Hand-over note: guide robot with touch screen

The customer places and services robots in metro stations and bank halls. They want a guide robot with a 21.5 inch portrait touch screen, a head that turns and nods, and two arms that point. It answers questions by voice and on the screen, prints slips and leads people to machines and counters. It carries nothing. They take 80 a year.

**Size**
- At most 600 mm wide and deep, 1.65 m tall and 70 kg, as two people load it into a van.
- The whole touch area lies 500 to 1,200 mm above the floor, for wheelchair users too.
- Their display has four M4 threads on a 100 mm square. Slips are 58 mm wide.

**Moving about**
- At least 0.8 m/s, over 8 mm sills and 1 in 12 wheelchair ramps. It must hold on those ramps without power.
- It stops within 0.5 m on the level. Touching anything with its foot, on any side, must stop the drive.
- It must not drive over the edge of a stair or platform.
- 7.5 hours at an average of 95 W, then full again within 8 hours.

**Gestures**
- Head: 40° to each side, 10° up, 15° down. Arms: 40° forward.

**The public**
- Visitors will pull and push it. Allow 15 N m at each shoulder, 11 N m turning the head and 10 N m nodding it.
- A steady push of 75 N at any height must not tip it over.
- Gaps at the neck that move must stay under 4 mm, because of children's fingers.

**Service**
- Indoors and dry, every day.
- Their technicians work on site, alone, with hand tools. The battery must come out while the robot stands.

Processes and suppliers are open.

# The design

**What the station asks of it**

1. **Loads.** I budget 58 kg. The floor loads add up to 610 N, or 62 kg, so I check drive and brakes at 62 kg. A 1 in 12 ramp then pulls with 610 × 0.083 = 51 N. A 75 N push at 1.5 m gives 112 N m at the floor, the hardest case for a slim robot.

**Staying on its wheels**

2. **Two driven wheels on the middle line, four omni wheels near the rim.** The robot turns on the spot. Swivel casters with the same 82 mm wheel and 35 mm of trail sweep a radius of 76 mm. Even on a 600 mm base, behind a 3 mm wall and 9 mm of room for the bumper's stroke, their pivots stand at most 212 mm forward, and their contact can swing back to 177 mm. Omni wheels stay at 185 mm on a 540 mm base.

3. **The driven wheels are sprung.** With rigid wheels, an 8 mm sill under the front casters lifts the middle of the base by 4 mm, and the drive loses the floor. The foot and crest of a 1 in 12 ramp each ask about 185 × tan 2.4° = 8 mm. I give 10 mm of droop and 12 mm of rise.
   - Each wheel hangs on a milled aluminium carrier with two ball bushings, on 12 mm hardened rods.
   - Four springs of 3.4 N/mm, each preloaded by 44 N, put 260 N on the tyres with the wheels' own weight. At a friction of 0.6 that grips with 156 N.

4. **Hub motors: 5 N m rated, 12 N m peak, on 170 mm tyres.**
   - Peak push is 2 × 12 / 0.085 = 282 N. An 8 mm sill needs 175 × tan 36.4° = 129 N at the front casters.
   - The ramp needs 51 × 0.085 / 2 = 2.2 N m a wheel.
   - Spring-applied brakes of 4 N m hold 94 N without current.

**A spine, with covers hung on it**

5. **A steel column carries screen, main computer, arms and head.** Load-bearing covers would save steel, but opening one for service would weaken the robot. Two welded 30 × 30 × 1.5 tubes see 75 N × 1.29 m = 97 N m at the foot, or 33 MPa.

6. **The screen leans back 13°, centred 838 mm up.** Its glass runs from 602 to 1,074 mm. A folded 3 mm aluminium cradle holds it by the four threads, with a rubber pad behind each corner.

7. **The 8 kg battery lies on the chassis in a drawer.** Low mass helps stability, and the drawer opens to the rear. It holds 25.6 V × 30 Ah = 768 Wh.

**Joints that strangers will grab**

8. **Shoulders.** A 0.3 kg arm needs about 0.3 × 9.81 × 0.06 = 0.2 N m; the servo gives 2 N m rated and 6 N m peak. Two 6901 bearings carry the arm, and soft bushes join servo and hub, so the servo carries little side load. A 5 mm pin at 19.5 mm radius stops the arm: 15 / 0.0195 = 770 N, which bends it to about 170 MPa.

9. **Pan.** A planetary motor turns the neck through 26 and 78 teeth, with 1.5 N m rated and 3 N m peak at the neck. A hand's 11 N m arrives at the gearhead as 3.7 N m, against its 4.5 N m. The sleeve runs in two 6806 bearings; 75 N on the crown loads the upper one with about 680 N, against a static rating near 2.9 kN. Its 20 mm bore passes the head's cables.

10. **Tilt.** Spur gears would need a brake. A one-start worm with a lead angle of 4.8° holds the head, but a hand can't turn it back. So the worm wheel sits in a slip clutch: 700 N × 2 faces × 0.3 × 10.9 mm = 4.6 N m, above the drive's 4 N m peak. The head, 1.3 kg, needs under 1.3 × 9.81 × 0.05 = 0.64 N m; rated torque is 2 N m. At the end of travel the clutch takes 4.6 of the hand's 10 N m and two stop pins take the rest.

11. **The throat is a barrel about the tilt axis.** The gap between barrel and head therefore stays at about 2 mm at every angle.

**Touching and seeing**

12. **The bumper floats on four rubber mounts before seven switches.** Each switch stands 1.5 mm off and opens 0.4 mm later. No such bumper stops a robot at full speed, so lidar and ultrasonic sensors slow it to 0.1 m/s beside anything.

13. **Six cliff sensors look at the floor.** The front ones see 365 mm ahead of the casters. The rear ones see only 68 mm, so it backs at 0.3 m/s at most.

**Making 80 a year**

- Large covers: ABS, vacuum formed to 3 mm, routed and painted. Forming needs draft, which is 1° on torso and skirt, and gives no ribs or bosses, so these are cut from ABS and glued in.
- Frames, trays and brackets: laser-cut and folded steel or aluminium, with clinch nuts where the sheet is thin.
- Small covers: printed resin, with 2.5 mm skins on head and neck. Arms, cheeks and neck bracket: sintered nylon. The bracket's bearing seats are bored afterwards from the tilt axis.
- Hubs, housings, shafts and posts: turned. Gears: hobbed; the worm is screw-cut.
- Fascia and light guides: laser-cut acrylic. Sensor window: formed tinted polycarbonate.
- Three circuit boards: power, body and eyes.
- Bought: motors, bearings, omni wheels, battery, display, printer, computers, converters, sensors, switches and fasteners.

**Cables**

- Leads run in clips under the deck, inboard of the springs, then through two grommets and up the column.
- Slack loops serve the drawer, wheels, shoulders and tilt axis.

**Assembly**

1. Fit casters, bumper mounts, switches and cliff sensors to the chassis, then the wheel carriers and posts.
2. Bolt column and lidar to the deck, and the deck to the posts.
3. Fit converters, lower the base shell over the column, and add the other electronics through its opening.
4. Fit hub motors from below, then drawer and bumper.
5. Screw the upper tray to the column. Build the shoulder beam with its arms on the bench and screw it on top. Add pan sleeve and gear.
6. Build the head on the bench, set its clutch, thread its cables and screw it to the sleeve.
7. Hang the front skirt and the screen. Add the lower tray and the main computer, hook on the rear skirt, and close hatch and back.

**Service**

- For the battery: take four screws from the bumper's back and two from the drawer, pull it 120 mm, unplug, and slide it out.
- For a hub motor: open the hatch and unplug its lead from the driver, take off the bumper, jack up the chassis and set it on blocks at least 105 mm high. The motor drops 70 mm, clear of the sensor window, and comes out sideways. A lone technician could tip the robot on a jack, so a wide frame must hold it upright meanwhile.

**Check against the brief**

- Size: met; about 541 mm across, 1,500 mm tall, and about 1,512 mm with the head tilted up.
- Mass: met; 58 kg budgeted, 62 kg from the floor loads.
- Touch area: met, 602 to 1,074 mm. Display threads and 58 mm slips: met.
- Speed: met on open, level floor, at the 0.8 m/s to which edges hold it. Missed on ramps: downhill it would stop in 0.8² / (2 × (94 − 51) / 62) = 0.46 m, beyond the cliff sensors' view, so the controller halves its speed there, which stops it in 0.4² / (2 × (94 − 51) / 62) = 0.12 m. Full speed needs brakes of about 6.2 N m, for 94 + 51 = 145 N. Whether the tyres, which grip with only 90 N at a ramp's foot, and the robot's balance bear so hard a stop has to be worked out and tested.
- Sills: met by calculation, 129 N against 156 N of grip. A wet floor would use up that margin.
- Ramps: met; at the foot, where the wheels droop, the tyres keep about 150 N and grip with 90 N, against 51 N. The brakes hold 94 N.
- Stopping: met on the level, 0.8² / (2 × 94 / 62) = 0.21 m. The other 0.29 m gives relays and brakes 0.29 / 0.8 = 0.36 s to act.
- Foot contact: to be tested all round.
- Edges: to be tested. At 1 m/s it would stop in 1² / (2 × 94 / 62) = 0.33 m, which leaves only 35 mm of the front sensors' view. So the controller holds it to 0.8 m/s, which stops in 0.21 m, and halves every speed on ramps and near the edges marked on its map. From sight of an edge to braking it has (365 − 211) / 800 = 0.19 s, and (68 − 30) / 300 = 0.13 s when it backs; the delays of sensors, controller and brakes have to be added up against that.
- Running time: met with a new battery; 768 Wh / 95 W = 8.1 h, less 7% reserve. Daily use wears that reserve away, and below 7.5 × 95 / 768 = 93% of its capacity the pack misses the 7.5 h. It needs a larger pack, or the customer must say whether early replacement will do; that is still open.
- Charging: met; 30 Ah / (8 − 3.7 A) = 7 h on the dock.
- Gestures: met; head 45° to each side, 15° up, 20° down; arms 45° forward.
- Hands on the joints: pan met for torque, but the pinion also pushes the gearhead's shaft sideways with about 300 N; to be confirmed with its maker. The shoulder stops are met, but between them a pull drives the servo's gears backwards, at 15 N m against a 6 N m peak: missed, so the servo needs a slip clutch set below that, and the arm an angle sensor of its own, as the servo can't tell that the clutch slipped; to be tested. Tilt puts about 23 MPa on each nylon stop slot, and twice that if one side touches first, which is about the strength of sintered nylon; the slots need steel liners, then to be tested.
- 75 N push: missed above about 1.15 m. With its casters blocked, the base resists about 610 N × 0.164 m = 100 N m after pitching 3°. That is 75 N up to 1.3 m, but only 66 N at the crown. Sideways it resists about 87 N m at a lean of 1.6°, which is 75 N up to 1.15 m and 58 N at the crown. I kept the base slim for moving among queues, but it must grow to just under 600 mm with squarer corners. Casters 30 mm further fore and aft then give 610 × 0.194 = 118 N m against 112 N m, but only 569 × 0.194 = 110 N m at the budgeted 58 kg, so ballast must bring it to 62 kg and a pull test confirm it; the casters' sideways place has to be worked out.
- Neck gap: met at the throat, about 2 mm. Missed under the head: as it nods, the space to the neck narrows from 31 to about 8 mm in front and from 26 to about 10 mm behind, and the drive can squeeze there with 4 / 0.08 = 50 N. Missed also at the neck's foot, which stands 4 to 5 mm above the collar, and about 10 mm at a corner when the head is turned. A firm bellows must close the space under the head, down to a round foot on the neck that reaches out below the chin and turns less than 4 mm above a flat collar. The chin must sit about 10 mm higher to leave room for the folds, as a full nod now brings it within 6 mm of the neck's foot; the bellows must unclip to bare the neck's screws, and its drag and a finger pushed into it are to be tested.
- Service: met for the battery with hand tools; a hub motor also needs a jack and the frame that holds the robot upright. The worm holds the head only while its friction stays above about 0.08; to be tested once greased.
- Indoor use: met in dry rooms, with the bearings behind covers. It isn't splash-proof.

**To be done next**

The model below has none of these changes. Steps 1 to 4 and the open tests, sums and battery question above hold up its release, step 5 the first motor change.

1. Widen the base and ballast it to 62 kg.
2. Close the neck.
3. Strengthen the brakes.
4. Add the shoulder clutches and the arms' angle sensors, and line the tilt's stop slots with steel.
5. Design the jacking frame.

design.py (build123d, millimetres) builds the pieces and their assembly, and ends with product, the parts list, where each made piece names the folder of its shop programs. Its other words: bodies: what moves as one, the first standing still; joins: how the copies of a body hold; joints: a tree, each at 0 in the pose drawn; stops: copies that meet at the end of a range; couples: gears, screws, belts and cables; rolls: how it runs on the floor; springs: their two ends; cables: drawn only; order: each copy with the way it comes from, and how far; show: about six seconds of the product at work; along: threaded on before the wire is fixed; yearly: how many are made in a year; spec: the ratings, loads, sizes and flows of such a product; drives: what moves each axis. Part 1 of 5:

FILE: design.py
"""Guide robot with a 21.5 inch portrait touch screen: two sprung hub wheels, a pan and tilt head, two swinging arms."""
import math
from functools import cache

from build123d import *


# ================================================================ outer shapes
WALL = 3  # formed ABS shells
SKIN = 2.5  # printed covers
DRAFT = math.tan(math.radians(1))

# Base rows: z, half width, front y, rear y, fullness.
FLOOR_Z, BAND_Z, DOME_Z, BASE_TOP, SLOT_TOP = 28, 104, 135, 213, 255
BUMPER = [(FLOOR_Z, 250, -250, 250, 2.6), (29, 254, -255, 254, 2.6), (32, 259, -260, 259, 2.6), (38, 263, -264, 263, 2.6),
          (48, 266, -267, 266, 2.6), (70, 268, -269, 268, 2.6), (125, 271, -272, 271, 2.6)]
DOME = [(76, 268, -269, 266, 2.6), (BAND_Z, 267, -267, 264, 2.6), (DOME_Z, 264, -261, 259, 2.6), (170, 260, -249, 251, 2.7), (196, 256, -237, 244, 2.75),
        (204, 253, -232, 240, 2.75), (209, 250, -228, 236, 2.75), (212, 245, -222, 231, 2.75), (BASE_TOP, 239, -216, 225, 2.75)]
RISER = [(204, 234, -124, 216, 2.4), (242, 232, -121, 213, 2.4), (248, 231, -120, 212, 2.4), (252, 229, -118, 210, 2.4), (254.3, 225, -114, 206, 2.4), (SLOT_TOP, 220, -109, 201, 2.4)]
BAND_T, BAND_LAP, GLUE, SEAM = 2, 9, 0.1, 0.4
WELLS, WELL_R = [(300, 222, 29), (396, 132, 30), (170, 150, 103)], 20  # width, length and y: the column passes, and the deck's units lift out

# Skirt rows: z and half width; then y of the front or back, half width of its flat, fullness.
SEAM_Y = 15  # the skirt is formed in two halves
RIB, RIB_W, FRONT_RIB_T, REAR_RIB_T, STUD_ZS, STUD, STUD_DROP = (270, 980), 22, 10, 5, range(300, 941, 160), (5, 6), 9  # the rear half hooks on the front half
SKIRT_FOOT, SKIRT_TOP, PRINTER_Y = 217, 1030, -141
SKIRT_WIDTH = [(195, 251), (255, 245), (290, 240), (316, 235), (344, 229), (440, 205), (508, 185), (560, 168), (620, 146), (690, 123), (760, 111), (860, 108), (1050, 107)]
SKIRT_FRONT = [(-188, 90, 2.9), (-176, 90, 2.9), (-162, 84, 2.8), (-149, 74, 2.7), (PRINTER_Y, 62, 2.6), (PRINTER_Y, 62, 2.3), (PRINTER_Y, 62, 2.1),
               (-127, 62, 2.1), (-113, 62, 2.2), (-97, 62, 2.4), (-81, 66, 2.7), (-58, 72, 3), (-14, 80, 3)]
SKIRT_REAR = [(y, 40, 2.2) for y in (231, 224, 219, 215, 211, 194, 179, 164, 143, 112, 88, 76, 68)]

# Torso. SCREEN has x across, y up the leaning face and z out of it, from the middle of the display.
LEAN = 13
SCREEN = Plane((0, -115, 838), x_dir=(1, 0, 0), z_dir=(0, -math.cos(math.radians(LEAN)), math.sin(math.radians(LEAN))))
FLANK_X, SLAB, KNEE_V, APEX_V, APEX_W = 178, 44, 50, 486, 150
# Chest rows: depth, inset of the flank, bottom, top, lower corner, upper corner, crown.
CHEST = [(0, 6, -311, 361, 26, 10, 0), (0.5, 3.7, -314, 366, 28, 13, 0), (1.8, 1.8, -316, 372, 30, 17, 1), (3.7, 0.5, -318, 378, 31, 21, 2), (6, 0, -319, 383, 32, 24, 3),
         (10, 0, -319.5, 390, 32, 27, 4), (18, 0, -320, 401, 32, 31, 5), (40, 0, -321, 428, 32, 35, 7), (62, 0, -322, 450, 32, 36, 9), (82, 0, -323, 465, 32, 36, 11),
         (118, 0, -324, 481, 32, 36, 12), (APEX_W, 0, -325, APEX_V, 32, 36, 12), (175, 0, -326, 488, 32, 36, 12)]
BACK_SLOPE = math.degrees(math.atan2(APEX_W - SLAB, APEX_V - KNEE_V))
BACK_LENGTH = math.hypot(APEX_W - SLAB, APEX_V - KNEE_V)
BACK = Plane(SCREEN.from_local_coords((0, KNEE_V, -SLAB)), x_dir=(1, 0, 0), z_dir=SCREEN.z_dir.rotate(Axis.X, -BACK_SLOPE))
BACK_DEPTH, BELLY = 90, 3  # the belly rises 3 for each 1 of depth
SEAM_TAB, SEAM_TAB_VS = (44, 24, 2), (250, 186, 355)  # one pair on the front shell and two on the back, each lapping the other shell
SEAM_LUG, LUG_LAP, FLANK_SCREW = (24, 47, 5), 16, (141, -24)  # a screw low in each flank holds the back to a lug on the front shell
# Back rows: as those of the chest, and the height of the lower corner.
BACK_ROWS = [(-15, 0, 2 - 15 * BELLY, 450, 8, 36, 12, 24), (0, 0, 2, BACK_LENGTH, 8, 36, 12, 24), (18, 0, 2 + 18 * BELLY, 447, 10, 36, 12, 30), (36, 0, 2 + 36 * BELLY, 442, 13, 36, 12, 39),
             (54, 0, 2 + 54 * BELLY, 434, 18, 38, 10, 50), (70, 0, 2 + 70 * BELLY, 423, 24, 40, 8, 56), (80, 5, 246, 412, 28, 40, 6, 50), (86, 13, 272, 401, 28, 34, 4, 42),
             (89, 22, 292, 390, 24, 26, 2, 30), (89.8, 28, 300, 385, 21, 22, 1, 24), (BACK_DEPTH, 34, 306, 380, 18, 18, 0, 18)]

# Head, from the point where its pan and tilt axes cross. Rows: y, half width, bottom, top, fullness below and above.
NECK_Y, TILT_Z = 100, 1372
HEAD = Pos(0, NECK_Y, TILT_Z)
SKULL = [(-89, 16, 18, 40, 3, 3), (-88, 42, 1, 56, 3.2, 3.4), (-85.5, 66, -15, 72, 3.5, 3.9), (-81, 83, -27, 83, 3.7, 4.4), (-74, 93, -34, 90, 3.8, 4.8), (-64, 97, -36.5, 94, 3.8, 5),
         (-40, 98, -37, 96, 3.8, 5), (30, 98, -37, 96, 3.8, 5), (58, 94, -34, 92, 3.7, 4.6), (75, 80, -24, 80, 3.5, 4), (84, 52, -5, 60, 3.2, 3.4), (87, 18, 16, 38, 3, 3)]
BROW = [(-77, 78, 70, 119, 6, 5.2), (-76, 82, 67, 122, 6, 4.8), (-73, 85, 64, 125, 6, 4.4), (-66, 87, 61, 127.5, 6, 4.2), (-52, 88, 60, 128, 6, 4.2),
        (-34, 86, 60, 123, 6, 4.2), (-16, 80, 60, 109, 5, 4.2), (-2, 68, 60, 88, 4, 4)]
# Cheek rows: x, front, rear, bottom, top, fullness in front and behind.
CHEEK = [(0, -83, 72, -52, 66, 7, 3.6), (45, -82, 72, -51, 68, 7, 3.6), (72, -80, 73, -47, 77, 6.5, 3.4), (89, -77, 75, -40, 88, 5.5, 3.1), (99, -73, 76, -32, 91, 4.4, 2.8),
         (106, -65, 73, -20, 88, 3.4, 2.5), (111, -48, 58, -5, 76, 2.5, 2.2), (113, -27, 35, 3, 65, 2, 2)]
HEAD_SEAM, THROAT, CHIN_Z = -32, (96, 104), -56
EAR_AT, EAR_X, EAR_D, EAR_SEAT, EAR_PAD = (4, 34), 113, 56, 110, 98.4
EYE_X, EYE_Z, EYE_FLOOR, EYE_SOCKET, EYE_RING = 43, 32, -78, 72, (16, 23)
LENS_Z, LENS_XS, BROW_Y, BROW_SEAM = 101, (34, 65), -77, (0.8, 0.6)
NECK, NECK_FOOT = (92, 52, 10), -79
SHROUD_R, SHROUD_TOP, SHROUD_WINDOW, SHROUD_GAP = 62, -19, 50, 2  # a barrel about the tilt axis shuts the throat to fingers
LIPS = [(-57, -49, -41), (52, 45.5, -45.5)]  # of the throat: y at the chin, then y and z at the barrel
PAD_TOP, PAD_W, PAD_SEAT, COLLAR_FOOT = 1289, 112, 2, 1225
COLLAR_TOP = [(15, 1258), (40, 1276), (68, 1286), (100, 1288), (140, 1288), (165, 1280), (186, 1254)]
COLLAR_SIDE = [(15, 1242), (45, 1260), (68, 1270), (100, 1278), (140, 1277), (163, 1266), (182, 1247)]
COLLAR_EDGE = [(73, -10), (85, 8), (85, 200)]  # leaves its rim 1 to 2 mm thick

# Arms, from the shoulder axis: y and z.
SHOULDER_Y, SHOULDER_Z, ARM_X, ARM_PLATE_T = 75, 1140, 184, 3
ARM = [(-122, -152), (-117, -124), (-99, -68), (-70, -4), (-36, 38), (3, 54), (35, 40), (43, 0), (21, -54), (-17, -102), (-55, -132), (-96, -154)]
ARM_ROWS = [(0, 0.94, 0.97), (3, 0.92, 0.96), (6, 0.84, 0.9), (8, 0.7, 0.8), (9, 0.5, 0.66)]  # height, share of the width and of the length
TOUCH_AT = (-24, -80)
# The grey teardrop behind each arm: up the screen, and depth behind it.
TEARDROP = [(92, 28), (150, 22), (217, 21), (287, 26), (347, 38), (390, 58), (418, 86), (432, 130), (428, 170), (402, 196), (364, 194), (322, 166), (236, 118), (160, 66), (112, 38)]

# Screen and front.
OPENING_W, OPENING_V, GLASS, FASCIA_T = 330, (-291, 351), (272, 484), 3
KINK_V, KINK_R, KINK = 304, 24, 15
SPEAKER_X, SPEAKER_V, CHEST_CAMERA_V, BADGE_V = 92, -272, 387, -302
PRINTER_Z, PRINTER_FACE, PRINTER_HOLE = 426, (95, 90), (88, 84)
HOOD, HOOD_Z = (136, 37, 27), 497.5
LIDAR_Y, LIDAR, LIDAR_R = -161, 55, 9
MICROPHONE_V, MICROPHONE_XS, MICROPHONE_PORT = 282, range(-85, 86, 34), 1.5

# ================================================================ inside
# The wheels' travel takes a strip of 10 mm, and the foot and crest of a 5 degree ramp (8 mm each)
WHEEL_D, WHEEL_W, TRACK, TRAVEL, BRAKE = 170, 50, 430, (-10, 12), (72, 16)
AXLE_Z = WHEEL_D / 2
CHASSIS_Z, CHASSIS_T, CHASSIS_R = FLOOR_Z + WALL + 1, 5, 244
CHASSIS_TOP = CHASSIS_Z + CHASSIS_T
DECK_Z, DECK_T = 192, 5
DECK_TOP, POST_L, POST_D = DECK_Z + DECK_T, DECK_Z - CHASSIS_TOP, 14
POSTS, DRAWER_POSTS = [(172, 106), (-172, 106), (172, -106), (-172, -106), (0, -207)], [(103, 203), (-103, 203)]
ROD_X, ROD_Y, ROD_D, ROD_COLLAR, BUFFER_T = 155, 42, 11.99, 20, 4  # the rods are 12 g6
ROD_SEAT, ROD_SPIGOT_D, ROD_SPIGOTS = 10, 9.9, (4, 3)  # both ends stand in reamed holes
BUSH_D, BUSH_L, BUSH_FLANGE, BUSH_HOLES, BUSH_LAND, BUSH_SEAT = 21, 57, (27, 42, 6), 32, 1.9, 21.1  # linear ball bushing LMH12LUU
AXLE_D, AXLE_FLATS, CLAMP_GAP = 16, 12, 0.5
CARRIER_Z, BUSH_Z = AXLE_Z - AXLE_FLATS / 2 + CLAMP_GAP, CHASSIS_TOP + BUFFER_T - TRAVEL[0]
SPRING_Z = BUSH_Z + BUSH_L
CARRIER, CLAMP, CLAMP_HOLES = (30, 132, SPRING_Z - BUSH_FLANGE[2] - CARRIER_Z), (30, 48, 6), (16, 32)
# 3.4 N/mm and 44 N each: the tyres bear 260 N and grip with 155 to 180 N; 350 N stay on the casters
SPRING = dict(wire=2.5, outer=26, active_coils=9, free_length=97, fitted_length=DECK_Z - SPRING_Z)
ROD_STEP = SPRING_Z + TRAVEL[1] + BUFFER_T - CHASSIS_TOP
# The casters are omni wheels, which need no room to swivel, so they stand at the rim. They take a 10 mm sill with 150 N, and 15 mm from 0.3 m/s.
# Fore and aft, two of them lift at 63 N m, and the base resists 99 N m; sideways the sprung wheels add to them, to 87 N m at a lean of 1.6 degrees
CASTER_AT, CASTER_D, CASTER_W, CASTER_ROLLER, CASTER_ROLLERS = (135, 185), 82, 36, (18, 22), 6
CASTER_SLOT, CASTER_AXLE, CASTER_HOLES = 40, (12, 68), 54
CASTER_FLATS = CASTER_D - 2 * CHASSIS_TOP
BATTERY, BATTERY_Y, BATTERY_PLUG, BATTERY_PLUG_AT = (180, 320, 85), 20, (36, 20, 30), (-55, 85)
TRAY_T, PAD_T, STRAP_W, STRAP_STUD = 2, 2, 50, (14, 175)
# The battery's tray is a drawer: its front runs under two studs, and its ears are screwed to the rear posts
DRAWER_FRONT, DRAWER_SIDE, DRAWER_STUD, DRAWER_SCREW_Z, POST_FLAT = -166, 34, (60, -156), 26, (5, 8, 42)
DECK_HOLES, DECK_HOLE_D = [(112, 116), (-112, 116)], 36
RACEWAY, CLIP_YS, FRONT_CLIP, CLIP_BORE, CLIP_T, CLIP_REACH = (124, 96), (50, 142), (92, -160), 10, 1.2, 11  # leads run under the deck, inboard of the springs
DOME_POSTS = [(172, -45), (-172, -45), (160, 135), (-160, 135)]
PORT_Y, PORT_Z, PORT_W, PORT_SWITCH_X, PORT_PLUG, PORT_PLUG_AT = 244, 119.5, 182, 74, (44, 20, 24), (56, 60)  # in the drawer's rear wall
PORT_PANEL, PORT_HOLES, PORT_WINDOW = (122, 26, 5), 106, (88, 16)
CONTACT, CONTACT_X, CONTACT_HOLES, CONTACT_STUD_L, TERMINAL_T, WAVE_T = (36, 14, 6), 26, 24, 15, 0.8, 0.5
SENSOR_Y, SONAR_ANGLES, SONAR_D, RECEIVER_D = -236, (27, 45, 152), 16, 10  # the angles count from the rear
RIM_ANGLES, RIM_BRACKET, RIM_T, RIM_SCREW = (60, 120, 163), (46, 48), 3, (14, 40)  # each bracket carries a bumper switch and a cliff sensor
CLIFF_DIP, SHELF_RISE, SHELF_L, CLIFF_SEAT = 21, 41, 27, 15  # the cliff sensors look through the window at the floor 365 ahead of the casters, 275 beside the tyres and 68 behind
# The bumper floats on four rubber mounts, 10 N/mm in all. Each switch is set by its nuts to 1.5 from it, opens 0.4 later, and stops it on its nose at 7.5
MOUNT_AT, MOUNT, BUMPER_GAP, BUMPER_ROOM, BUMPER_FLANGE_R = (186, 174), (15, 20), 1.5, 9, 234
SWITCH_Z, REAR_SWITCH_Z, SWITCH_BODY, SWITCH_NOSE, SWITCH_TIP, SWITCH_REACH, SWITCH_NUT_T = 70, 54, (17.4, 49.2, 24), 16, 22, 15, 2  # Z-15GQ
SPLICE_ANGLE, SPLICE_Z, SPLICE, SPLICE_HOLES, LUG_T, LUG_W = 77, 76, (40, 30, 5), (11, 8), 5, 20  # the bumper parts behind the wheels' axle
STOP_X, STOP_V = -72, 330  # the brake release lies opposite
POWER_BOARD, POWER_AT, POWER_HOLES = (110, 110), (-135, 30), (100, 100)
BODY_BOARD, BODY_AT, BODY_HOLES = (80, 82), (-92, 104), (70, 72)
# The sockets on the boards
POWER_PLUGS = {"battery": (-35.4, 46), "wheels": (13.4, 46), "switch": (-43, 33), "stop": (23, 33), "release": (36, 45), "brakes": (44, 31), "signals": (40, -28),
               "bumper": (27, 45), "dock": (-40, -46), "socket": (-29, -46), "12 V": (-16, -46), "5 V": (-4, -46)}
BODY_PLUGS = {"12 V": (-23, 36), "stop": (-11, 35.5), "left servo": (3, 35.5), "right servo": (21, 35.5), "bus": (35, 21), "pan": (35, -1), "tilt": (35, -20),
              "eyes": (23, -36), "home": (11, -36), "left arm": (0, -36), "right arm": (-11, -36), "program": (-22, -36), "left fan": (-35.5, -15), "right fan": (-35.5, -25)}
EYE_PLUG = (0, 10)
EYE_BOARD, EYE_BOARD_Y, EYE_HOLES, BOARD_T = (150, 60), -67, (140, 48), 1.6

COLUMN_Y, TUBE, TUBE_WALL, TUBE_X, FOOT, COLUMN_TOP, CAP = 10, 30, 1.5, 40, (150, 100, 10), 1170, (170, 50, 5)
CROSS, CROSS_BOLT, CROSS_TAP = (162, 30, 4), 70, 12
PRINTER_LEVELS, CRADLE_LEVELS, LOW_TRAY_LEVELS, HIGH_TRAY_LEVELS, STAY_Z = (PRINTER_Z - 48, PRINTER_Z + 48), (700, 930), (410, 540), (1010, 1140), 800
CROSS_FRONT, CROSS_REAR = COLUMN_Y - TUBE / 2 - CROSS[2], COLUMN_Y + TUBE / 2 + CROSS[2]
WEB_X, BRACKET_T = 57, 2
FRAME_T, PRINTER_FRAME_T, DISPLAY, CRADLE_T = 12, 10, (292, 504), 3
CRADLE_L, DISPLAY_PAD, DISPLAY_PAD_AT = 476, (20, 16), (132, 225)  # a rubber pad, squeezed 0.5, backs each corner of the display
VESA = 100  # VESA MIS-D 100, M4
ARM_TABS, ARM_TAB_X, BACK_STAY_X, BACK_STAY_V = (-160, 110), 43, 132, 100
HATCH, HATCH_Z, HATCH_LAP = (190, 250), 470, 16
BEAM_Z, BEAM_T, LEG_X, BEAM_Y, BEAM_TAB_X = COLUMN_TOP + CAP[2], 3, 147, (-2, 148), 112
BEAM_TOP = BEAM_Z + BEAM_T
FAN_AT, CABLE_WAY, CABLE_WAYS = (114, 24), (30, 16), [(52, 54), (-52, 54)]
POWER_TIE_ZS, DATA_TIE_ZS = (350, 600, 830), (840, 900)

MODULE, PAN_PINION_TEETH, PAN_TEETH, PINION_TEETH, BACKLASH = 1, 26, 78, 28, 0.1
WORM_MODULE, WHEEL_TEETH, WORM_D, WORM_L, WORM_WHEEL_W, WORM_BACKLASH = 1.5, 30, 18, 24, 10, 0.15
PAN_CENTRES, TILT_CENTRES, WORM_CENTRES = MODULE * (PAN_PINION_TEETH + PAN_TEETH) / 2, MODULE * PINION_TEETH, (WORM_MODULE * WHEEL_TEETH + WORM_D) / 2
LEAD, LEAD_ANGLE = math.pi * WORM_MODULE, math.degrees(math.atan(WORM_MODULE / WORM_D))
# The worm wheel slips at 4.6 N m: 700 N on two faces of 10.9 mm mean radius, at a friction of 0.3
CLUTCH_D, CLUTCH_BORE, CLUTCH_THREAD, CLUTCH_ENDS, CLUTCH_FLAT, LINING_T, PRESSURE_T, DISC_SPRING_H = 28, 14, 12, (-13, 17), 5, 1, 2, 1.2
PAN_BEARING, ARM_BEARING = (30, 34, 42, 7), (12, 15.8, 24, 6)  # 6806, 6901: bore, inner ring, outside, width
SMALL_BEARING, WORM_BEARING = (8, 10.6, 16, 5), (8, 12.5, 22, 7)  # 688, 608
PAN_HOUSING_L, SPIGOT, PAN_BOLT_R, PAN_BOLTS, HOME_X = 40, 2.5, 30, (90, 195, 345), -48
PAN_MOTOR_L, PAN_MOTOR_PILOT, PAN_MOTOR_BOLT_R, PAN_SHAFT_D, KEY = 71, 16, 13, 8, 2  # DIN 6885 key 2 x 2
SLEEVE_Z, SLEEVE_TOP, SLEEVE_BORE, GEAR_Z, GEAR_W, NECK_SCREW_ZS = 1149.5, 1318, 20, 1159.5, 8, (-73, -65)
HUB, HUB_BOLT_R, HUB_L, FLAT = (40, 12), 12, 14, 3
ARM_HUB_D, CROSS_PIN, CROSS_PIN_Z, COUPLING_BUSH, COUPLING_GAP = 47, (5, 40), 6.5, (5.5, 9, 3), 0.5
STOP_PIN, STOP_R, ARM_STOP_R, STOP_SLOT = (5, 16), 15.5, 19.5, 5.6
ARM_CABLE, ARM_CABLE_D, SEAT_GRIP = (-11, 0), 4.5, 0.01  # bearing seats are N7
SHOULDER_HOUSING_L, SHOULDER_SPIGOT_D, SHOULDER_BOLT_R = 21, 28, 19.5
SERVO_X, SERVO_L, SERVO_HOLES, ARM_HUB_X = 127, 34, [(-23, 16), (-23, -16), (33, 16), (33, -16)], LEG_X + BEAM_T - SPIGOT - HUB_L
CHEEK_X, CHEEK_T, STEM_REAR, NECK_FLOOR, WORM_CASE = 28, 7, NECK[1] / 2 - SKIN, -32, 14.5
MOTOR_Y, MOTOR_HOLES, MOTOR_PILOT, MOTOR_PLATE_T, PLATE_DOWEL, PLATE_DOWEL_X, DOWEL_SLOT = 26, 17, 7, 3, (3, 10), 24.5, 0.6
DOWEL_GRIP = 0.02  # pressed dowels, ISO 2338 m6, stand in holes that are reamed under size
STOP_PIN_SEAT, PLATE_DOWEL_SEAT = STOP_PIN[0] - DOWEL_GRIP, PLATE_DOWEL[0] - DOWEL_GRIP
FRAME_X, FRAME_Y, FRAME_Z = CHEEK_X + HUB_L, 42, (-19, 78)
VISOR_BOLTS, BACK_BOLTS = ([(x, z) for x in (57, -57) for z in levels] for levels in ((-9, 70), (5, 56)))
PAN_RANGE, TILT_RANGE, ARM_RANGE, OVERRUN = (-45, 45), (-15, 20), (-45, 15), 5  # the hard stops of pan and arms lie 5 degrees further
TILT_OVERRUN = 2  # the tilt's pins stop the head before its cheeks meet the neck
CLEAR = {2.5: 2.9, 3: 3.4, 4: 4.5, 5: 5.5, 6: 6.6, 8: 9}
PITCH = {2.5: 0.45, 3: 0.5, 4: 0.7, 5: 0.8, 6: 1, 8: 1.25}
BONDED_INSERT = 4.1  # resin doesn't melt, so its M3 inserts are set in epoxy
WASHER, ROD_WASHER = (8.4, 16, 1.6), (6.4, 17, 3)  # ISO 7089 M8, DIN 7349 M6
CLINCH = {3: (4.2, 6.3, 1.5), 4: (5.4, 7.9, 2), 5: (6.4, 8.7, 2)}
X, Y, Z = Vector(1, 0, 0), Vector(0, 1, 0), Vector(0, 0, 1)
LOW = (Align.CENTER, Align.CENTER, Align.MIN)
CUT = Mode.SUBTRACT


# ================================================================ lofted skins
def blend(rows, s):
    """The row at place s (counted in rows), on curves through the rows that never overshoot them."""
    k = min(max(int(s), 0), len(rows) - 2)
    t, h = s - k, [max(abs(v - u) for u, v in zip(a[:4], b[:4])) for a, b in zip(rows, rows[1:])]

    def slope(j, i):
        p, q = ((rows[m + 1][i] - rows[m][i]) / h[m] for m in (max(j - 1, 0), min(j, len(h) - 1)))
        return 2 * p * q / (p + q) if p * q > 0 else 0
    return [(1 + 2 * t) * (1 - t) ** 2 * a + t * (1 - t) ** 2 * h[k] * slope(k, i) + t * t * (3 - 2 * t) * b + t * t * (t - 1) * h[k] * slope(k + 1, i)
            for i, (a, b) in enumerate(zip(rows[k], rows[k + 1]))]


def row_at(rows, value):
    """The row whose first size has that value."""
    low, high = 0, len(rows) - 1
    for _ in range(30):
        middle = (low + high) / 2
        low, high = (middle, high) if blend(rows, middle)[0] < value else (low, middle)
    return blend(rows, low)


def skin(rows, outline, wall=0.0, flat=(False, False), step=10, breaks=None):
    """A smooth solid through the outlines of the rows, or the room a wall inside it.
    flat: that end is a closed flat face. breaks: the points at which the outline's edges meet; () for an open outline."""
    places = []
    for k, (a, b) in enumerate(zip(rows, rows[1:])):
        parts = math.ceil(max(abs(v - u) for u, v in zip(a[:4], b[:4])) / step)
        places += [k + j / parts for j in range(parts)]
    wires, hand = [], None
    for s in (*places, len(rows) - 1):
        ring, before, after = (outline(*blend(rows, s + d)) for d in (0, -0.02, 0.02))
        count, end = len(ring), {0: 0, len(rows) - 1: 1}.get(s)
        axis = (ring[count // 3] - ring[0]).cross(ring[2 * count // 3] - ring[0]).normalized()
        hand = hand or math.copysign(1, axis.dot(outline(*rows[-1])[0] - ring[0]))
        moved = []
        for i, p in enumerate(ring):
            along = ring[min(i + 1, count - 1)] - ring[max(i - 1, 0)] if breaks == () else ring[(i + 1) % count] - ring[i - 1]
            out = along.cross(after[i] - before[i]).normalized() * hand
            if end is not None:
                level = out - axis * out.dot(axis)
                out = axis * (hand if end else -hand) if flat[end] else level / level.dot(level)
            moved.append(p - out * wall)
        if breaks is None:
            edges = [Edge.make_spline(moved, periodic=True, parameters=list(range(count + 1)))]
        elif breaks:
            runs = [(moved + moved[:1])[a:b + 1] for a, b in zip(breaks, (*breaks[1:], count))]
            edges = [Edge.make_spline(run, parameters=list(range(len(run)))) for run in runs]
        else:
            edges = [Edge.make_spline(moved, parameters=list(range(count))), Edge.make_line(moved[-1], moved[0])]
        wires.append(Wire(edges))
    return Solid.make_loft(wires)


def oval(n, count=48, start=0.0, turn=360.0):
    """Points of a unit oval: n is 2 for an ellipse and larger for a fuller one."""
    ways = [(math.cos(a), math.sin(a)) for a in (math.radians(start + turn * k / count) for k in range(count + (turn != 360)))]
    return [(c / r, s / r) for c, s in ways for r in [(abs(c) ** n + abs(s) ** n) ** (1 / n)]]


def plan(z, half, front, rear, n):
    return [Vector(half * u, (front + rear) / 2 + (rear - front) / 2 * v, z) for u, v in oval(n, start=90)]


def section(y, half, bottom, top, below, above):
    unit = [a if a[1] < 0 else b for a, b in zip(oval(below, start=-90), oval(above, start=-90))]
    return [Vector(half * u, y, (bottom + top) / 2 + (top - bottom) / 2 * v) for u, v in unit]


def profile(x, front, rear, bottom, top, ahead, behind):
    unit = [a if a[0] < 0 else b for a, b in zip(oval(ahead, start=90), oval(behind, start=90))]
    return [Vector(x, (front + rear) / 2 + (rear - front) / 2 * u, (bottom + top) / 2 + (top - bottom) / 2 * v) for u, v in unit]


def half_plan(z, half, y, flat, n):
    """One half of the skirt, run on past its seam."""
    way = math.copysign(1, y - SEAM_Y)
    side = [(half + DRAFT * d, SEAM_Y - way * d) for d in (20, 10)]
    side += [(flat + (half - flat - DRAFT * abs(y - SEAM_Y) * v) * u, SEAM_Y + (y - SEAM_Y) * v) for u, v in oval(n, 16, turn=90)]
    side += [(flat * k / 6, y) for k in (5, 4, 3, 2, 1)]
    return [Vector(u, v, z) for u, v in (*side, (0, y), *((-u, v) for u, v in reversed(side)))]


def tablet(depth, halves, bottom, top, low, high, crown, rise):
    """A rectangle with round corners and a crowned top, at a depth behind its plane. halves: its half width at the bottom and at the top."""
    arc = [(math.cos(a), math.sin(a)) for a in (math.radians(15 * k) for k in range(7))]
    side = [(halves[0] - low + low * s, bottom + rise - rise * c) for c, s in arc] + [(halves[1] - high + high * c, top - high + high * s) for c, s in arc]
    side += [((halves[1] - high) * k / 3, top) for k in (2, 1)]
    side = [(u, v - crown * (u / halves[1]) ** 2 * (k > 6)) for k, (u, v) in enumerate(side)]
    return [Vector(u, v, -depth) for u, v in (*side, (0, top), *((-u, v) for u, v in reversed(side)))]


TABLET_BREAKS = (0, 6, 7, 13, 19, 25, 26, 32)


def chest_outline(depth, inset, bottom, top, low, high, crown):
    return tablet(depth, [FLANK_X + DRAFT * depth - inset] * 2, bottom, top, low, high, crown, low)


def back_outline(depth, inset, bottom, top, low, high, crown, rise):
    halves = [FLANK_X + DRAFT * (SLAB + (APEX_W - SLAB) * v / BACK_LENGTH - depth) - inset for v in (bottom + rise, top - high)]
    return tablet(depth, halves, bottom, top, low, high, crown, rise)


def leaf(height, across, along):
    """The arm's outline, shrunk about its long axis."""
    middle, way = Vector(-36, -46), Vector(0.55, 0.835).normalized()
    return [middle + way * ((p - middle).dot(way) * along) + (p - middle - way * (p - middle).dot(way)) * across + Z * height for p in map(Vector, ARM)]


def skirt_rows(way):
    return [(*a, *b) for a, b in zip(SKIRT_WIDTH, SKIRT_REAR if way > 0 else SKIRT_FRONT)]


@cache
def bumper(wall=0):
    return skin(BUMPER, plan, wall, (True, False))


@cache
def dome(wall=0):
    return skin(DOME, plan, wall, (False, True))


@cache
def riser(wall=0):
    return skin(RISER, plan, wall, (False, True), step=7)


@cache
def skirt(way, wall=0):
    return skin(skirt_rows(way), half_plan, wall, step=15 if way < 0 else 30, breaks=())


@cache
def chest(wall=0):
    return skin(CHEST, chest_outline, wall, (True, False), step=12, breaks=TABLET_BREAKS)


@cache
def back(wall=0):
    return skin(BACK_ROWS, back_outline, wall, (False, True), step=18, breaks=TABLET_BREAKS)


@cache
def head_shell():
    """The black body of the head with its camera brow, and a seam between them: the outside, and the room in it."""
    (skull, brow), room = ((skin(SKULL, section, w, (True, True), step=14), skin(BROW, section, w, (True, False))) for w in (0, SKIN))
    seam = (skin(SKULL, section, -BROW_SEAM[0], (True, True), step=14) & brow) - skull - skin(BROW, section, BROW_SEAM[1], (True, False))
    return skull + brow - seam, room[0] + room[1]


def cheeks(wall=0):
    return skin([(-x, *rest) for x, *rest in reversed(CHEEK[1:])] + CHEEK, profile, wall, (True, True), step=14)


def on_skirt(x, z, lift=0.0):
    """A place on the rear skirt, with its z along the outward normal."""
    def point(u, height):
        _, half, y, flat, n = row_at(skirt_rows(1), height)
        v = 1
        for _ in range(8):
            v = (1 - (max(abs(u) - flat, 0) / (half - flat - DRAFT * (y - SEAM_Y) * v)) ** n) ** (1 / n)
        return Vector(u, SEAM_Y + (y - SEAM_Y) * v, height)
    across = point(x + 1, z) - point(x - 1, z)
    normal = (point(x, z + 1) - point(x, z - 1)).cross(across).normalized()
    return at(point(x, z) + normal * lift, normal, across)


def on_band(angle):
    """A place on the outside of the sensor window, with its z along the outward normal."""
    def point(turn, height):
        _, half, front, rear, n = row_at(DOME, height)
        u, v = oval(n, 1, start=90 - turn)[0]
        return Vector(half * u, (front + rear) / 2 + (rear - front) / 2 * v, height)
    across = point(angle - 1, PORT_Z) - point(angle + 1, PORT_Z)
    normal = across.cross(point(angle, PORT_Z + 1) - point(angle, PORT_Z - 1)).normalized()
    return at(point(angle, PORT_Z) - normal * (WALL + GLUE), normal, across)


def on_bumper(angle, z, inset, level=True):
    """A place so far inside the bumper's wall, with its z outward: level, or along the wall's normal."""
    def point(turn, height):
        _, half, front, rear, n = row_at(BUMPER, height)
        u, v = oval(n, 1, start=90 - turn)[0]
        return Vector(half * u, (front + rear) / 2 + (rear - front) / 2 * v, height)
    across = point(angle - 1, z) - point(angle + 1, z)
    normal = across.cross(Z if level else point(angle, z + 1) - point(angle, z - 1)).normalized()
    return at(point(angle, z) - normal * (WALL + inset), normal, across)


def along_seam(z, inset):
    """Half width and height of a point so far inside the skirt's wall, at its seam."""
    below, here, above = (Vector(row_at(skirt_rows(1), z + d)[1], z + d) for d in (-1, 0, 1))
    return here + (above - below).normalized().rotate(Axis.Z, 90) * (WALL + inset)


# ================================================================ modelling helpers
def box(x0, x1, y0, y1, z0, z1):
    return Solid.make_box(x1 - x0, y1 - y0, z1 - z0, Plane((x0, y0, z0)))


def at(point, out=Z, x=None):
    """A place whose z points out."""
    out = Vector(out)
    return Plane(point, x_dir=x or (Y if abs(out.X) > 0.9 else X), z_dir=out).location


def deeper(places, depth):
    return [place * Pos(0, 0, -depth) for place in places]


def corners(x, y):
    return [(i * x, j * y) for i in (1, -1) for j in (1, -1)]


def polar(r, angle):
    return r * math.cos(math.radians(angle)), r * math.sin(math.radians(angle))


def pegs(places, d, depth, above=0.0):
    return [Solid.make_cylinder(d / 2, depth + above, Plane(place * Pos(0, 0, -depth))) for place in places]


def holes(places, d, depth, above=0.0):
    add(pegs(places, d, depth, above), mode=CUT)


def tapped(places, m, depth):
    """Blind threads, with the tap drill three pitches deeper."""
    holes(places, m, depth, 1)
    holes(places, m - PITCH[m], depth + 3 * PITCH[m])


def countersunk(places, m, depth):
    holes(places, CLEAR[m], depth)
    add([Solid.make_cone(m / 2, 1.12 * m + 1, 0.62 * m + 1, Plane(place * Pos(0, 0, -0.62 * m))) for place in places], mode=CUT)


def closed(points):
    """The face inside a smooth closed curve."""
    return Face(Wire([Edge.make_spline([Vector(p) for p in points], periodic=True, parameters=list(range(len(points) + 1)))]))


def turned(points):
    """Revolves an outline of radii and heights about z."""
    revolve(Face(Wire.make_polygon([(r, 0, z) for r, z in points])), Axis.Z)


def strip(points, t):
    """The section of a bent strip along its middle line, with an inside radius of one thickness."""
    with BuildSketch() as band:
        with BuildLine():
            FilletPolyline(*points, radius=1.5 * t)
        trace(line_width=t)
    return band.sketch


def fold(plane, a, b, angle, t):
    """Adds a bend along the sheet's edge from a to b (the sheet lies on the left, t above the plane), upward if the angle is positive.
    Gives the flange's plane: x along the edge from b back to a, y away from the bend."""
    a, b = (plane.from_local_coords((*p, 0)) for p in (a, b))
    along, up = (a - b).normalized(), plane.z_dir
    axis = Axis(b + up * (2 * t if angle > 0 else -t), along * math.copysign(1, angle))
    revolve(Face(Wire.make_polygon([a, b, b + up * t, a + up * t])), axis, abs(angle))
    spun = Axis((0, 0, 0), axis.direction)
    return Plane(axis.position + (b - axis.position).rotate(spun, abs(angle)), x_dir=along, z_dir=up.rotate(spun, abs(angle)))


def flange(plane, a, b, angle, t, length, corner=4):
    """Adds a bend and a flange with round corners, and gives the flange's plane."""
    leg, width = fold(plane, a, b, angle, t), math.dist(a, b)
    with BuildSketch(leg) as face:
        Rectangle(width, length, align=Align.MIN)
        if corner:
            fillet(face.vertices().group_by(Axis.Y)[-1], corner)
    extrude(face.sketch, t, dir=leg.z_dir)
    return leg


def arc_slot(r, start, end, width):
    with BuildSketch() as slot:
        with BuildLine(mode=Mode.PRIVATE) as path:
            CenterArc((0, 0), r, start, end - start)
        SlotArc(path.wire(), width)
    return slot.sketch


def gear_face(teeth, module=MODULE, backlash=BACKLASH):
    """Involute teeth of 20 degrees, the first one on +x."""
    pitch, press = module * teeth / 2, math.radians(20)
    base, root, tip = pitch * math.cos(press), pitch - 1.25 * module, pitch + module

    def half(r):
        a = math.acos(min(base / r, 1))
        return math.degrees((math.pi * module / 2 - backlash) / (2 * pitch) + math.tan(press) - press - math.tan(a) + a)
    radii, edges = [root + (tip - root) * k / 5 for k in range(6)], []
    for k in range(teeth):
        a, step = 360 * k / teeth, 360 / teeth
        rise, fall = ([Vector(polar(r, a + way * half(r))) for r in radii] for way in (-1, 1))
        edges += [Edge.make_spline(rise), Edge.make_three_point_arc(rise[-1], polar(tip, a), fall[-1]), Edge.make_spline(fall[::-1]),
                  Edge.make_three_point_arc(fall[0], polar(root, a + step / 2), polar(root, a + step - half(root)))]
    return Face(Wire(edges))


# ================================================================ where the copies lie
SIDES = [Rot(0, 0, 0), Rot(0, 0, 180)]  # the robot's left wheel unit, then its right
CASTERS = [at((x, y, CASTER_D / 2), X, Z) for x, y in corners(*CASTER_AT)]  # z along the axle, x up
RIM_BRACKETS = [on_bumper(way * angle, SWITCH_Z, BUMPER_GAP + SWITCH_REACH) for way in (1, -1) for angle in RIM_ANGLES]  # z outward, y up
SHELF = Pos(0, SHELF_RISE, -RIM_T / 2) * Rot(CLIFF_DIP - 90, 0, 0)  # from a rim bracket's upper bend: y inward, z up
BUMPER_Y, LUG_Z = sum(BUMPER[-1][2:4]) / 2, CHASSIS_TOP + MOUNT[1]
MOUNTS = [Pos(x, BUMPER_Y + y, LUG_Z) for x, y in corners(*MOUNT_AT)]
SPLICES = [on_bumper(way * SPLICE_ANGLE, SPLICE_Z, 0.7, False) * Rot(0, 0, 90 - 90 * way) for way in (1, -1)]  # z outward, x to the rear
BUMPER_SEAM = round(SPLICES[0].position.Y)
CLIP_Z = DECK_Z - CLIP_BORE / 2 - CLIP_T
RODS = [side * Pos(ROD_X, y) for side in SIDES for y in (ROD_Y, -ROD_Y)]
PAN = Pos(0, NECK_Y, 0)
SHOULDERS = [at((0, SHOULDER_Y, SHOULDER_Z), X * way, Y) for way in (1, -1)]  # z points outward, x to the rear
ON_SCREEN, ON_BACK = SCREEN.location, BACK.location
CLUTCH, CLUTCH_FACE = HEAD * at((0, 0, 0), X, -Y), WORM_WHEEL_W / 2 + LINING_T
PRINTER_WALL, PORT = at((0, PRINTER_Y, PRINTER_Z), -Y), at((0, PORT_Y, PORT_Z), Y, -X)
CONTACTS, REAR_SWITCH = [PORT * Pos(x, 0, PORT_PANEL[2]) for x in (CONTACT_X, -CONTACT_X)], at((0, PORT_Y, REAR_SWITCH_Z), Y, Z)
TRAY_TOP = CHASSIS_TOP + TRAY_T
BRACKET_Y = PRINTER_Y + WALL + GLUE + PRINTER_FRAME_T
BELLY_NORMAL = Vector(0, -1, -BELLY).normalized()
FLANKS = [ON_SCREEN * at((way * FLANK_X, 0, 0), (way, 0, DRAFT), Y) for way in (1, -1)]
SPREAD = DRAFT * (APEX_W - SLAB) / BACK_LENGTH
BACK_FLANKS = [ON_BACK * at((way * (FLANK_X + DRAFT * SLAB), 0, 0), (way, -SPREAD, -DRAFT), (way * SPREAD, 1, 0)) for way in (1, -1)]
# Boxed units: length, width, height, screw size, places of the screws, and number of sockets
UNITS = {"Wheel driver": (130, 84, 32, 4, corners(71, 28), 5), "Navigation computer": (96, 80, 38, 4, corners(54, 28), 10), "Inertial unit": (30, 24, 12, 4, [(21, 0), (-21, 0)], 1),
         "Converter 12 V": (80, 40, 30, 4, [(46, 0), (-46, 0)], 6), "Converter 5 V": (50, 36, 22, 4, [(31, 0), (-31, 0)], 5),
         "Main computer": (140, 100, 10, 3, corners(75, 40), 7), "Router": (110, 50, 22, 3, [(60, 0), (-60, 0)], 4),
         "Small board": (56, 44, 14, 3, [(33, 0), (-33, 0)], 4), "Range sensor": (40, 20, 12, 3, [(25, 0), (-25, 0)], 1), "Sensor hub": (120, 36, 18, 4, [(66, 0), (-66, 0)], 12),
         "Cliff sensor": (26, 20, 12, 3, [(18, 0), (-18, 0)], 1)}
KINDS = {"Amplifier": "Small board", "Voice board": "Small board"}
SOCKET, HEADERS = (7, 8, 7), corners(56, 14)  # the headers stand on the main computer's face
EAR_T = 2
HUB_SCREW, WHEEL_SCREW, PINION_SCREW = at((FLAT + 16, 0, HUB[1] / 2), X), at((FLAT + 10, 0, (CLUTCH_ENDS[0] - CLUTCH_FACE) / 2), X), at((5.5, 0, 3), X)  # their tips bear on flats
KEY_TOP, PAN_PINION_HUB = PAN_SHAFT_D / 2 + 0.8, (9, 5.5)
KEY_SCREW = at((KEY_TOP + 4, 0, PAN_PINION_HUB[1] / 2), X)
CLAMP_Z = CARRIER_Z - CLAMP_GAP - CLAMP[2]
TRAY_Y = CROSS_REAR + BRACKET_T

AT = {
    **dict.fromkeys(("Caster axle", "Caster sleeve", "Caster wheel"), CASTERS),
    "Caster screw": [Pos(x + d, y, CHASSIS_TOP + CASTER_FLATS) for x, y in corners(*CASTER_AT) for d in (CASTER_HOLES / 2, -CASTER_HOLES / 2)],
    "Wheel carrier": [side * Pos(ROD_X, 0, CARRIER_Z) for side in SIDES],
    "Axle clamp": [side * Pos(ROD_X, 0, CLAMP_Z) for side in SIDES],
    "Axle clamp screw": [side * at((ROD_X + x, y, CLAMP_Z), -Z) for side in SIDES for x, y in corners(CLAMP_HOLES[0] / 2, CLAMP_HOLES[1] / 2)],
    **dict.fromkeys(("Hub motor stator", "Hub motor rotor", "Tyre"), [side * at((TRACK / 2, 0, AXLE_Z), X) for side in SIDES]),
    "Guide bush": [rod * Pos(0, 0, BUSH_Z) for rod in RODS],
    "Guide bush screw": [rod * Pos(0, y, SPRING_Z - BUSH_FLANGE[2] + BUSH_LAND) for rod in RODS for y in (BUSH_HOLES / 2, -BUSH_HOLES / 2)],
    "Guide rod": [rod * Pos(0, 0, CHASSIS_TOP) for rod in RODS],
    "Wheel spring": [rod * Pos(0, 0, SPRING_Z) for rod in RODS],
    "Buffer washer": [rod * Pos(0, 0, z) for z in (CHASSIS_TOP, SPRING_Z + TRAVEL[1]) for rod in RODS],
    "Deck post": [Pos(x, y, CHASSIS_TOP) for x, y in POSTS], "Drawer post": [Pos(x, y, CHASSIS_TOP) * Rot(0, 0, 90) for x, y in DRAWER_POSTS],
    "Chassis screw": [at((x, y, CHASSIS_Z), -Z) for x, y in POSTS + DRAWER_POSTS],
    "Rod washer": [rod * Pos(0, 0, DECK_TOP) for rod in RODS],
    "Deck screw": [*(rod * Pos(0, 0, DECK_TOP + ROD_WASHER[2]) for rod in RODS), *(Pos(x, y, DECK_TOP) for x, y in POSTS + DRAWER_POSTS)],
    "Strap stud": [Pos(x, BATTERY_Y + y, CHASSIS_TOP) for x, y in corners(*STRAP_STUD)],
    "Drawer stud": [Pos(way * DRAWER_STUD[0], DRAWER_STUD[1], CHASSIS_TOP) for way in (1, -1)],
    "Battery tray screw": [at((x, y + POST_FLAT[0] + TRAY_T, CHASSIS_TOP + DRAWER_SCREW_Z), Y) for x, y in DRAWER_POSTS],
    "Battery plug": [Pos(BATTERY_PLUG_AT[0], BATTERY_Y + BATTERY[1] / 2, BATTERY_PLUG_AT[1])],
    "Port plug": [Pos(PORT_PLUG_AT[0], PORT_Y - TRAY_T, PORT_PLUG_AT[1])], "Port plug screw": [at((PORT_PLUG_AT[0] + x, PORT_Y, PORT_PLUG_AT[1]), Y) for x in (16, -16)],
    "Port panel": [PORT], "Port panel screw": [PORT * Pos(x, 0, PORT_PANEL[2]) for x in (PORT_HOLES / 2, -PORT_HOLES / 2)], "Dock receiver": [PORT * Pos(0, 0, PORT_PANEL[2])],
    "Charging contact": CONTACTS, "Contact stud": [contact * at((0, 0, 0), -Z) for contact in CONTACTS],
    "Contact screw": [contact * at((x, 0, -PORT_PANEL[2]), -Z) for contact in CONTACTS for x in (CONTACT_HOLES / 2, -CONTACT_HOLES / 2)],
    "Power switch": [PORT * Pos(PORT_SWITCH_X, 0)], "Charging socket": [PORT * Pos(-PORT_SWITCH_X, 0)], "Socket nut": [PORT * at((-PORT_SWITCH_X, 0, -TRAY_T), -Z)],
    "Rim bracket": RIM_BRACKETS, "Cliff sensor": [bracket * SHELF * Pos(0, CLIFF_SEAT, RIM_T / 2) for bracket in RIM_BRACKETS],
    "Rim bracket screw": [bracket * at((way * RIM_SCREW[0], CHASSIS_TOP + RIM_T - SWITCH_Z, -RIM_SCREW[1]), Y) for bracket in RIM_BRACKETS for way in (1, -1)],
    "Bumper switch": [*deeper(RIM_BRACKETS, SWITCH_TIP - SWITCH_REACH), *deeper([REAR_SWITCH], TRAY_T + SWITCH_NUT_T)],
    "Inner switch nut": [*deeper(RIM_BRACKETS, RIM_T + SWITCH_NUT_T), *deeper([REAR_SWITCH], TRAY_T + SWITCH_NUT_T)], "Outer switch nut": [*RIM_BRACKETS, REAR_SWITCH],
    "Bumper mount": deeper(MOUNTS, MOUNT[1]), "Bumper stud": MOUNTS, "Bumper splice": SPLICES,
    "Bumper lug": [MOUNTS[0], MOUNTS[1] * at((0, 0, LUG_T), -Z, X), MOUNTS[2] * at((0, 0, LUG_T), -Z, -X), MOUNTS[3] * Rot(0, 0, 180)],
    "Splice insert": [splice * Pos(SPLICE_HOLES[0], way * SPLICE_HOLES[1]) for splice in SPLICES for way in (1, -1)],
    "Cable clip": [Pos(way * (RACEWAY[0] + out), end * y, CLIP_Z) * Rot(0, 0, 90 + way * (90 - end * 45 * (out > 0)))
                   for way in (1, -1) for end in (1, -1) for y in CLIP_YS for out in [max(y - RACEWAY[1], 0)]]
                  + [Pos(way * FRONT_CLIP[0], FRONT_CLIP[1], CLIP_Z) * Rot(0, 0, -90 + way * 45) for way in (1, -1)],
    "Sensor bracket screw": [Pos(x, SENSOR_Y + 15, CHASSIS_TOP + BRACKET_T) for x in (20, -20)],
    "Range sensor": [at((0, SENSOR_Y, PORT_Z), -Y)],
    "Ultrasonic sensor": [on_band(way * angle) for way in (1, -1) for angle in SONAR_ANGLES],
    "Sensor hub": [at((0, -93, DECK_Z), -Z)],
    "Lidar screw": [at((x, LIDAR_Y + x, DECK_Z - 3), -Z) for x in (20, -20)],
    "Lidar mount screw": [at((x, LIDAR_Y, DECK_Z - 3), -Z) for x in (40, -40)],
    "Column washer": [at((x, COLUMN_Y + y, DECK_Z), -Z) for reach in (62, 20) for x, y in corners(reach, 37)],
    "Column tube": [Pos(x, COLUMN_Y, DECK_TOP + FOOT[2]) for x in (TUBE_X, -TUBE_X)],
    "Cross plate": [*(at((0, CROSS_FRONT, z), Y) for z in (*PRINTER_LEVELS, *CRADLE_LEVELS)), *(at((0, CROSS_REAR, z), -Y) for z in (*LOW_TRAY_LEVELS, STAY_Z, *HIGH_TRAY_LEVELS))],
    "Deck grommet": [Pos(x, y, DECK_Z) for x, y in DECK_HOLES], "Beam grommet": [Pos(x, y, BEAM_Z) for x, y in CABLE_WAYS],
    "Power cable tie": [Pos(-TUBE_X, COLUMN_Y, z) for z in POWER_TIE_ZS], "Data cable tie": [Pos(TUBE_X, COLUMN_Y, z) for z in DATA_TIE_ZS],
    "Wheel driver": [Pos(0, 130, DECK_TOP) * Rot(0, 0, 180)], "Navigation computer": [Pos(150, 30, DECK_TOP) * Rot(0, 0, 90)], "Inertial unit": [Pos(0, -66, DECK_TOP) * Rot(0, 0, 180)],
    "Converter 12 V": [Pos(-88, -71, DECK_TOP)], "Converter 5 V": [Pos(105, -72, DECK_TOP)],

    "Main computer": [at((0, TRAY_Y, sum(HIGH_TRAY_LEVELS) / 2), Y)], "Router": [at((0, TRAY_Y, 447), Y)],
    "Amplifier": [at((-45, TRAY_Y, 502), Y, -X)], "Voice board": [at((45, TRAY_Y, 502), Y, -X)],
    "Board standoff": [*(Pos(POWER_AT[0] + x, POWER_AT[1] + y, DECK_TOP) for x, y in corners(POWER_HOLES[0] / 2, POWER_HOLES[1] / 2)),
                       *(Pos(BODY_AT[0] + x, BODY_AT[1] + y, BEAM_TOP) for x, y in corners(BODY_HOLES[0] / 2, BODY_HOLES[1] / 2))],
    "Shell standoff": [Pos(x, y, DECK_TOP) for x, y in DOME_POSTS],
    "Skirt floor screw": [Pos(x, y, SLOT_TOP + 2) for x, y in DOME_POSTS],
    "Printer bracket": [at((0, BRACKET_Y, PRINTER_Z), Y, X * way) for way in (1, -1)],
    "Printer frame screw": [at((x, BRACKET_Y + BRACKET_T, PRINTER_Z + z), Y) for x, z in corners(35, 53)],
    "Printer clamp screw": [at((x, PRINTER_Y + 57, PRINTER_Z), Y) for x in (20, -20)],
    "Hood screw": [at((x, BRACKET_Y, HOOD_Z), Y) for x in (48, -48)],
    "Front mount screw": [at((x, CROSS_FRONT + CROSS[2], z), Y) for z in (*PRINTER_LEVELS, *CRADLE_LEVELS) for x in (CROSS_BOLT, -CROSS_BOLT)],
    "Rear mount screw": [at((x, TRAY_Y, z), Y) for z in (*LOW_TRAY_LEVELS, *HIGH_TRAY_LEVELS, STAY_Z) for x in (CROSS_TAP, -CROSS_TAP)],
    "Rear skirt screw": [on_skirt(x, z) for z in (277, STAY_Z + 42) for x in (16, -16)],
    "Hatch screw": [on_skirt(x, HATCH_Z + z, WALL + 0.2) for x, z in corners(34, HATCH[1] / 2 - 8)],
    **{name: [at((0, y + t, 0), -Y, X), at((0, y, 0), Y, -X)] for name, y, t in (("Front seam rib", SEAM_Y - FRONT_RIB_T, FRONT_RIB_T), ("Rear seam rib", SEAM_Y + STUD[1] - 0.2 - REAR_RIB_T, REAR_RIB_T))},
    "Seam stud": [at((way * p.X, SEAM_Y, p.Y), Y) for way in (1, -1) for p in (along_seam(z, RIB_W / 2) for z in STUD_ZS)],
    "Seam tab": [ON_BACK * at((way * (FLANK_X + DRAFT * SLAB + SPREAD * v - WALL - 0.3), v, 0), (-way, SPREAD, 0), (way * SPREAD, 1, 0)) for v in SEAM_TAB_VS for way in (1, -1)],
    "Seam lug": [ON_BACK * at((way * (FLANK_X + DRAFT * SLAB + SPREAD * FLANK_SCREW[0] - WALL - 0.45), FLANK_SCREW[0], 0), (way, -SPREAD, -DRAFT / 3), (SPREAD, way, 0)) for way in (1, -1)],
    "Cradle screw": [ON_SCREEN * at((x, v, -WALL - FRAME_T - CRADLE_T), -Z) for x in (162, -162) for v in (-195, 0, 195)],
    "Display screw": [ON_SCREEN * at((x, v, -SLAB), -Z) for x, v in corners(VESA / 2, VESA / 2)],
    "Display pad": [ON_SCREEN * at((x, v, CRADLE_T - SLAB), -Z) for x, v in corners(*DISPLAY_PAD_AT)],
    "Cradle arm screw": [ON_SCREEN * at((x, v + d, -SLAB - BRACKET_T), -Z) for x in (ARM_TAB_X, -ARM_TAB_X) for v in ARM_TABS for d in (10, -10)],
    "Screen back screw": [ON_SCREEN * at((x, v, -SLAB - WALL), -Z) for x in (128, -128) for v in (-195, 20)],
    "Back stay": [ON_SCREEN * Pos(x, BACK_STAY_V, -SLAB) for x in (BACK_STAY_X, -BACK_STAY_X)],
    "Back stay screw": [ON_SCREEN * at((x, BACK_STAY_V + v, -SLAB - BRACKET_T), -Z) for x in (BACK_STAY_X, -BACK_STAY_X) for v in (-10, 2)],
    "Torso back screw": [*(ON_BACK * at((x, 336, -BACK_DEPTH), -Z) for x in (BEAM_TAB_X, -BEAM_TAB_X)),
                         *(ON_BACK * at((x, 2 + 34 * BELLY, -34), BELLY_NORMAL) for x in (BACK_STAY_X, -BACK_STAY_X))],
    **{name: [ON_BACK * at((x, STOP_V, -BACK_DEPTH), -Z)] for name, x in (("Stop button", STOP_X), ("Stop contact block", STOP_X), ("Release button", -STOP_X))},
    **{name: [ON_BACK * Pos(x, STOP_V, WALL - BACK_DEPTH)] for name, x in (("Stop button nut", STOP_X), ("Release button nut", -STOP_X))},
    "Speaker": [ON_SCREEN * at((x, SPEAKER_V, -WALL - FRAME_T), -Z) for x in (SPEAKER_X, -SPEAKER_X)],
    "Microphone array": [ON_SCREEN * at((0, MICROPHONE_V, -WALL - FRAME_T), -Z)],
    "Beam screw": [Pos(x, COLUMN_Y + 7 + y, BEAM_TOP) for x, y in corners(74, 10)],
    "Fan": [Pos(x, FAN_AT[1], BEAM_TOP) for x in (FAN_AT[0], -FAN_AT[0])],
    "Pan housing screw": [PAN * Pos(*polar(PAN_BOLT_R, a), BEAM_TOP + 5) for a in PAN_BOLTS],
    **dict.fromkeys(("Pan bearing outer", "Pan bearing inner"), [PAN * Pos(0, 0, z) for z in (BEAM_TOP - SPIGOT, BEAM_TOP + PAN_HOUSING_L - PAN_BEARING[3])]),
    "Pan gear screw": [PAN * at((*polar(22, a), SLEEVE_Z + 5), (*polar(1, a), 0), Z) for a in (50, 130)],
    "Pan stop pin": [PAN * Pos(0, -PAN_BOLT_R, GEAR_Z + 2)],
    "Home magnet": [PAN * Pos(-28, 0, GEAR_Z + 2)],
    "Home switch screw": [PAN * Pos(HOME_X, y, BEAM_TOP) for y in (6, -6)],
    **dict.fromkeys(("Pan motor", "Pan motor shaft"), [PAN * at((PAN_CENTRES, 0, BEAM_TOP), -Z, Y)]),
    "Tilt motor": [HEAD * at((0, MOTOR_Y, WORM_CENTRES + TILT_CENTRES), Y)],
    "Worm": [HEAD * at((0, 0, WORM_CENTRES), Y)],
    **dict.fromkeys(("Worm bearing outer", "Worm bearing inner"), [HEAD * at((0, y, WORM_CENTRES), Y) for y in (-MOTOR_Y, MOTOR_Y - WORM_BEARING[3])]),
    **dict.fromkeys(("Tilt bearing outer", "Tilt bearing inner"), [HEAD * at(X * way * CHEEK_X, -X * way) for way in (1, -1)]),
    **dict.fromkeys(("Shoulder bearing outer", "Shoulder bearing inner"),
                    [s * Pos(0, 0, LEG_X + BEAM_T + z) for s in SHOULDERS for z in (-SPIGOT, SHOULDER_HOUSING_L - ARM_BEARING[3])]),
    "Motor plate screw": [HEAD * at((x, MOTOR_Y + MOTOR_PLATE_T, WORM_CENTRES), Y) for x in (17, -17)],
    "Motor plate dowel": [HEAD * at((x, MOTOR_Y + MOTOR_PLATE_T, WORM_CENTRES), -Y) for x in (PLATE_DOWEL_X, -PLATE_DOWEL_X)],
    "Worm wheel": [CLUTCH], "Clutch hub": [CLUTCH], "Friction disc": [CLUTCH * Pos(0, 0, z) for z in (-CLUTCH_FACE, WORM_WHEEL_W / 2)], "Pressure plate": [CLUTCH * Pos(0, 0, CLUTCH_FACE)],
    "Disc spring": [CLUTCH * Pos(0, 0, CLUTCH_FACE + PRESSURE_T)], "Clutch nut": [CLUTCH * Pos(0, 0, CLUTCH_FACE + PRESSURE_T + DISC_SPRING_H)],
    "Tilt hub": [HEAD * at(X * way * FRAME_X, -X * way, -Y) for way in (1, -1)],
    "Encoder screw": [HEAD * at((-CHEEK_X, y, -13), -X) for y in (8, -8)],
    "Neck screw": [HEAD * at((0, NECK[1] / 2, z), Y) for z in NECK_SCREW_ZS],
    "Visor screw": [HEAD * at((x, -FRAME_Y, z), Y) for x, z in VISOR_BOLTS],
    "Head back screw": [HEAD * at((x, FRAME_Y + 6, z), Y) for x, z in BACK_BOLTS],
    "Ear cap": [HEAD * at((way * EAR_X, *EAR_AT), X * way) for way in (1, -1)],
    "Ear screw": [HEAD * at((way * EAR_SEAT, EAR_AT[0] + y, EAR_AT[1]), X * way) for way in (1, -1) for y in (11, -11)],
    "Eye light": [HEAD * at((x, EYE_FLOOR + 4.5, EYE_Z), -Y) for x in (EYE_X, -EYE_X)],
    "Eye board screw": [HEAD * at((x, EYE_BOARD_Y, EYE_Z + z), Y) for x, z in corners(EYE_HOLES[0] / 2, EYE_HOLES[1] / 2)],
    "Lens ring": [HEAD * at((x, BROW_Y, LENS_Z), -Y) for x in LENS_XS],
    "Binocular camera": [HEAD * at((sum(LENS_XS) / 2, BROW_Y + 13, LENS_Z), -Y)], "Face camera": [HEAD * at((0, BROW_Y + 13, LENS_Z), -Y)],
    "Camera screw": [HEAD * at((x, BROW_Y + 13 + BOARD_T, LENS_Z + z), Y) for x in (sum(LENS_XS) / 2, 0) for z in (10, -10)],
    "Shoulder housing": [s * Pos(0, 0, LEG_X + BEAM_T) * Rot(0, 0, way * sum(ARM_RANGE) / 2) for s, way in zip(SHOULDERS, (1, -1))],
    **dict.fromkeys(("Shoulder servo", "Servo horn"), [s * Pos(0, 0, SERVO_X) for s in SHOULDERS]),
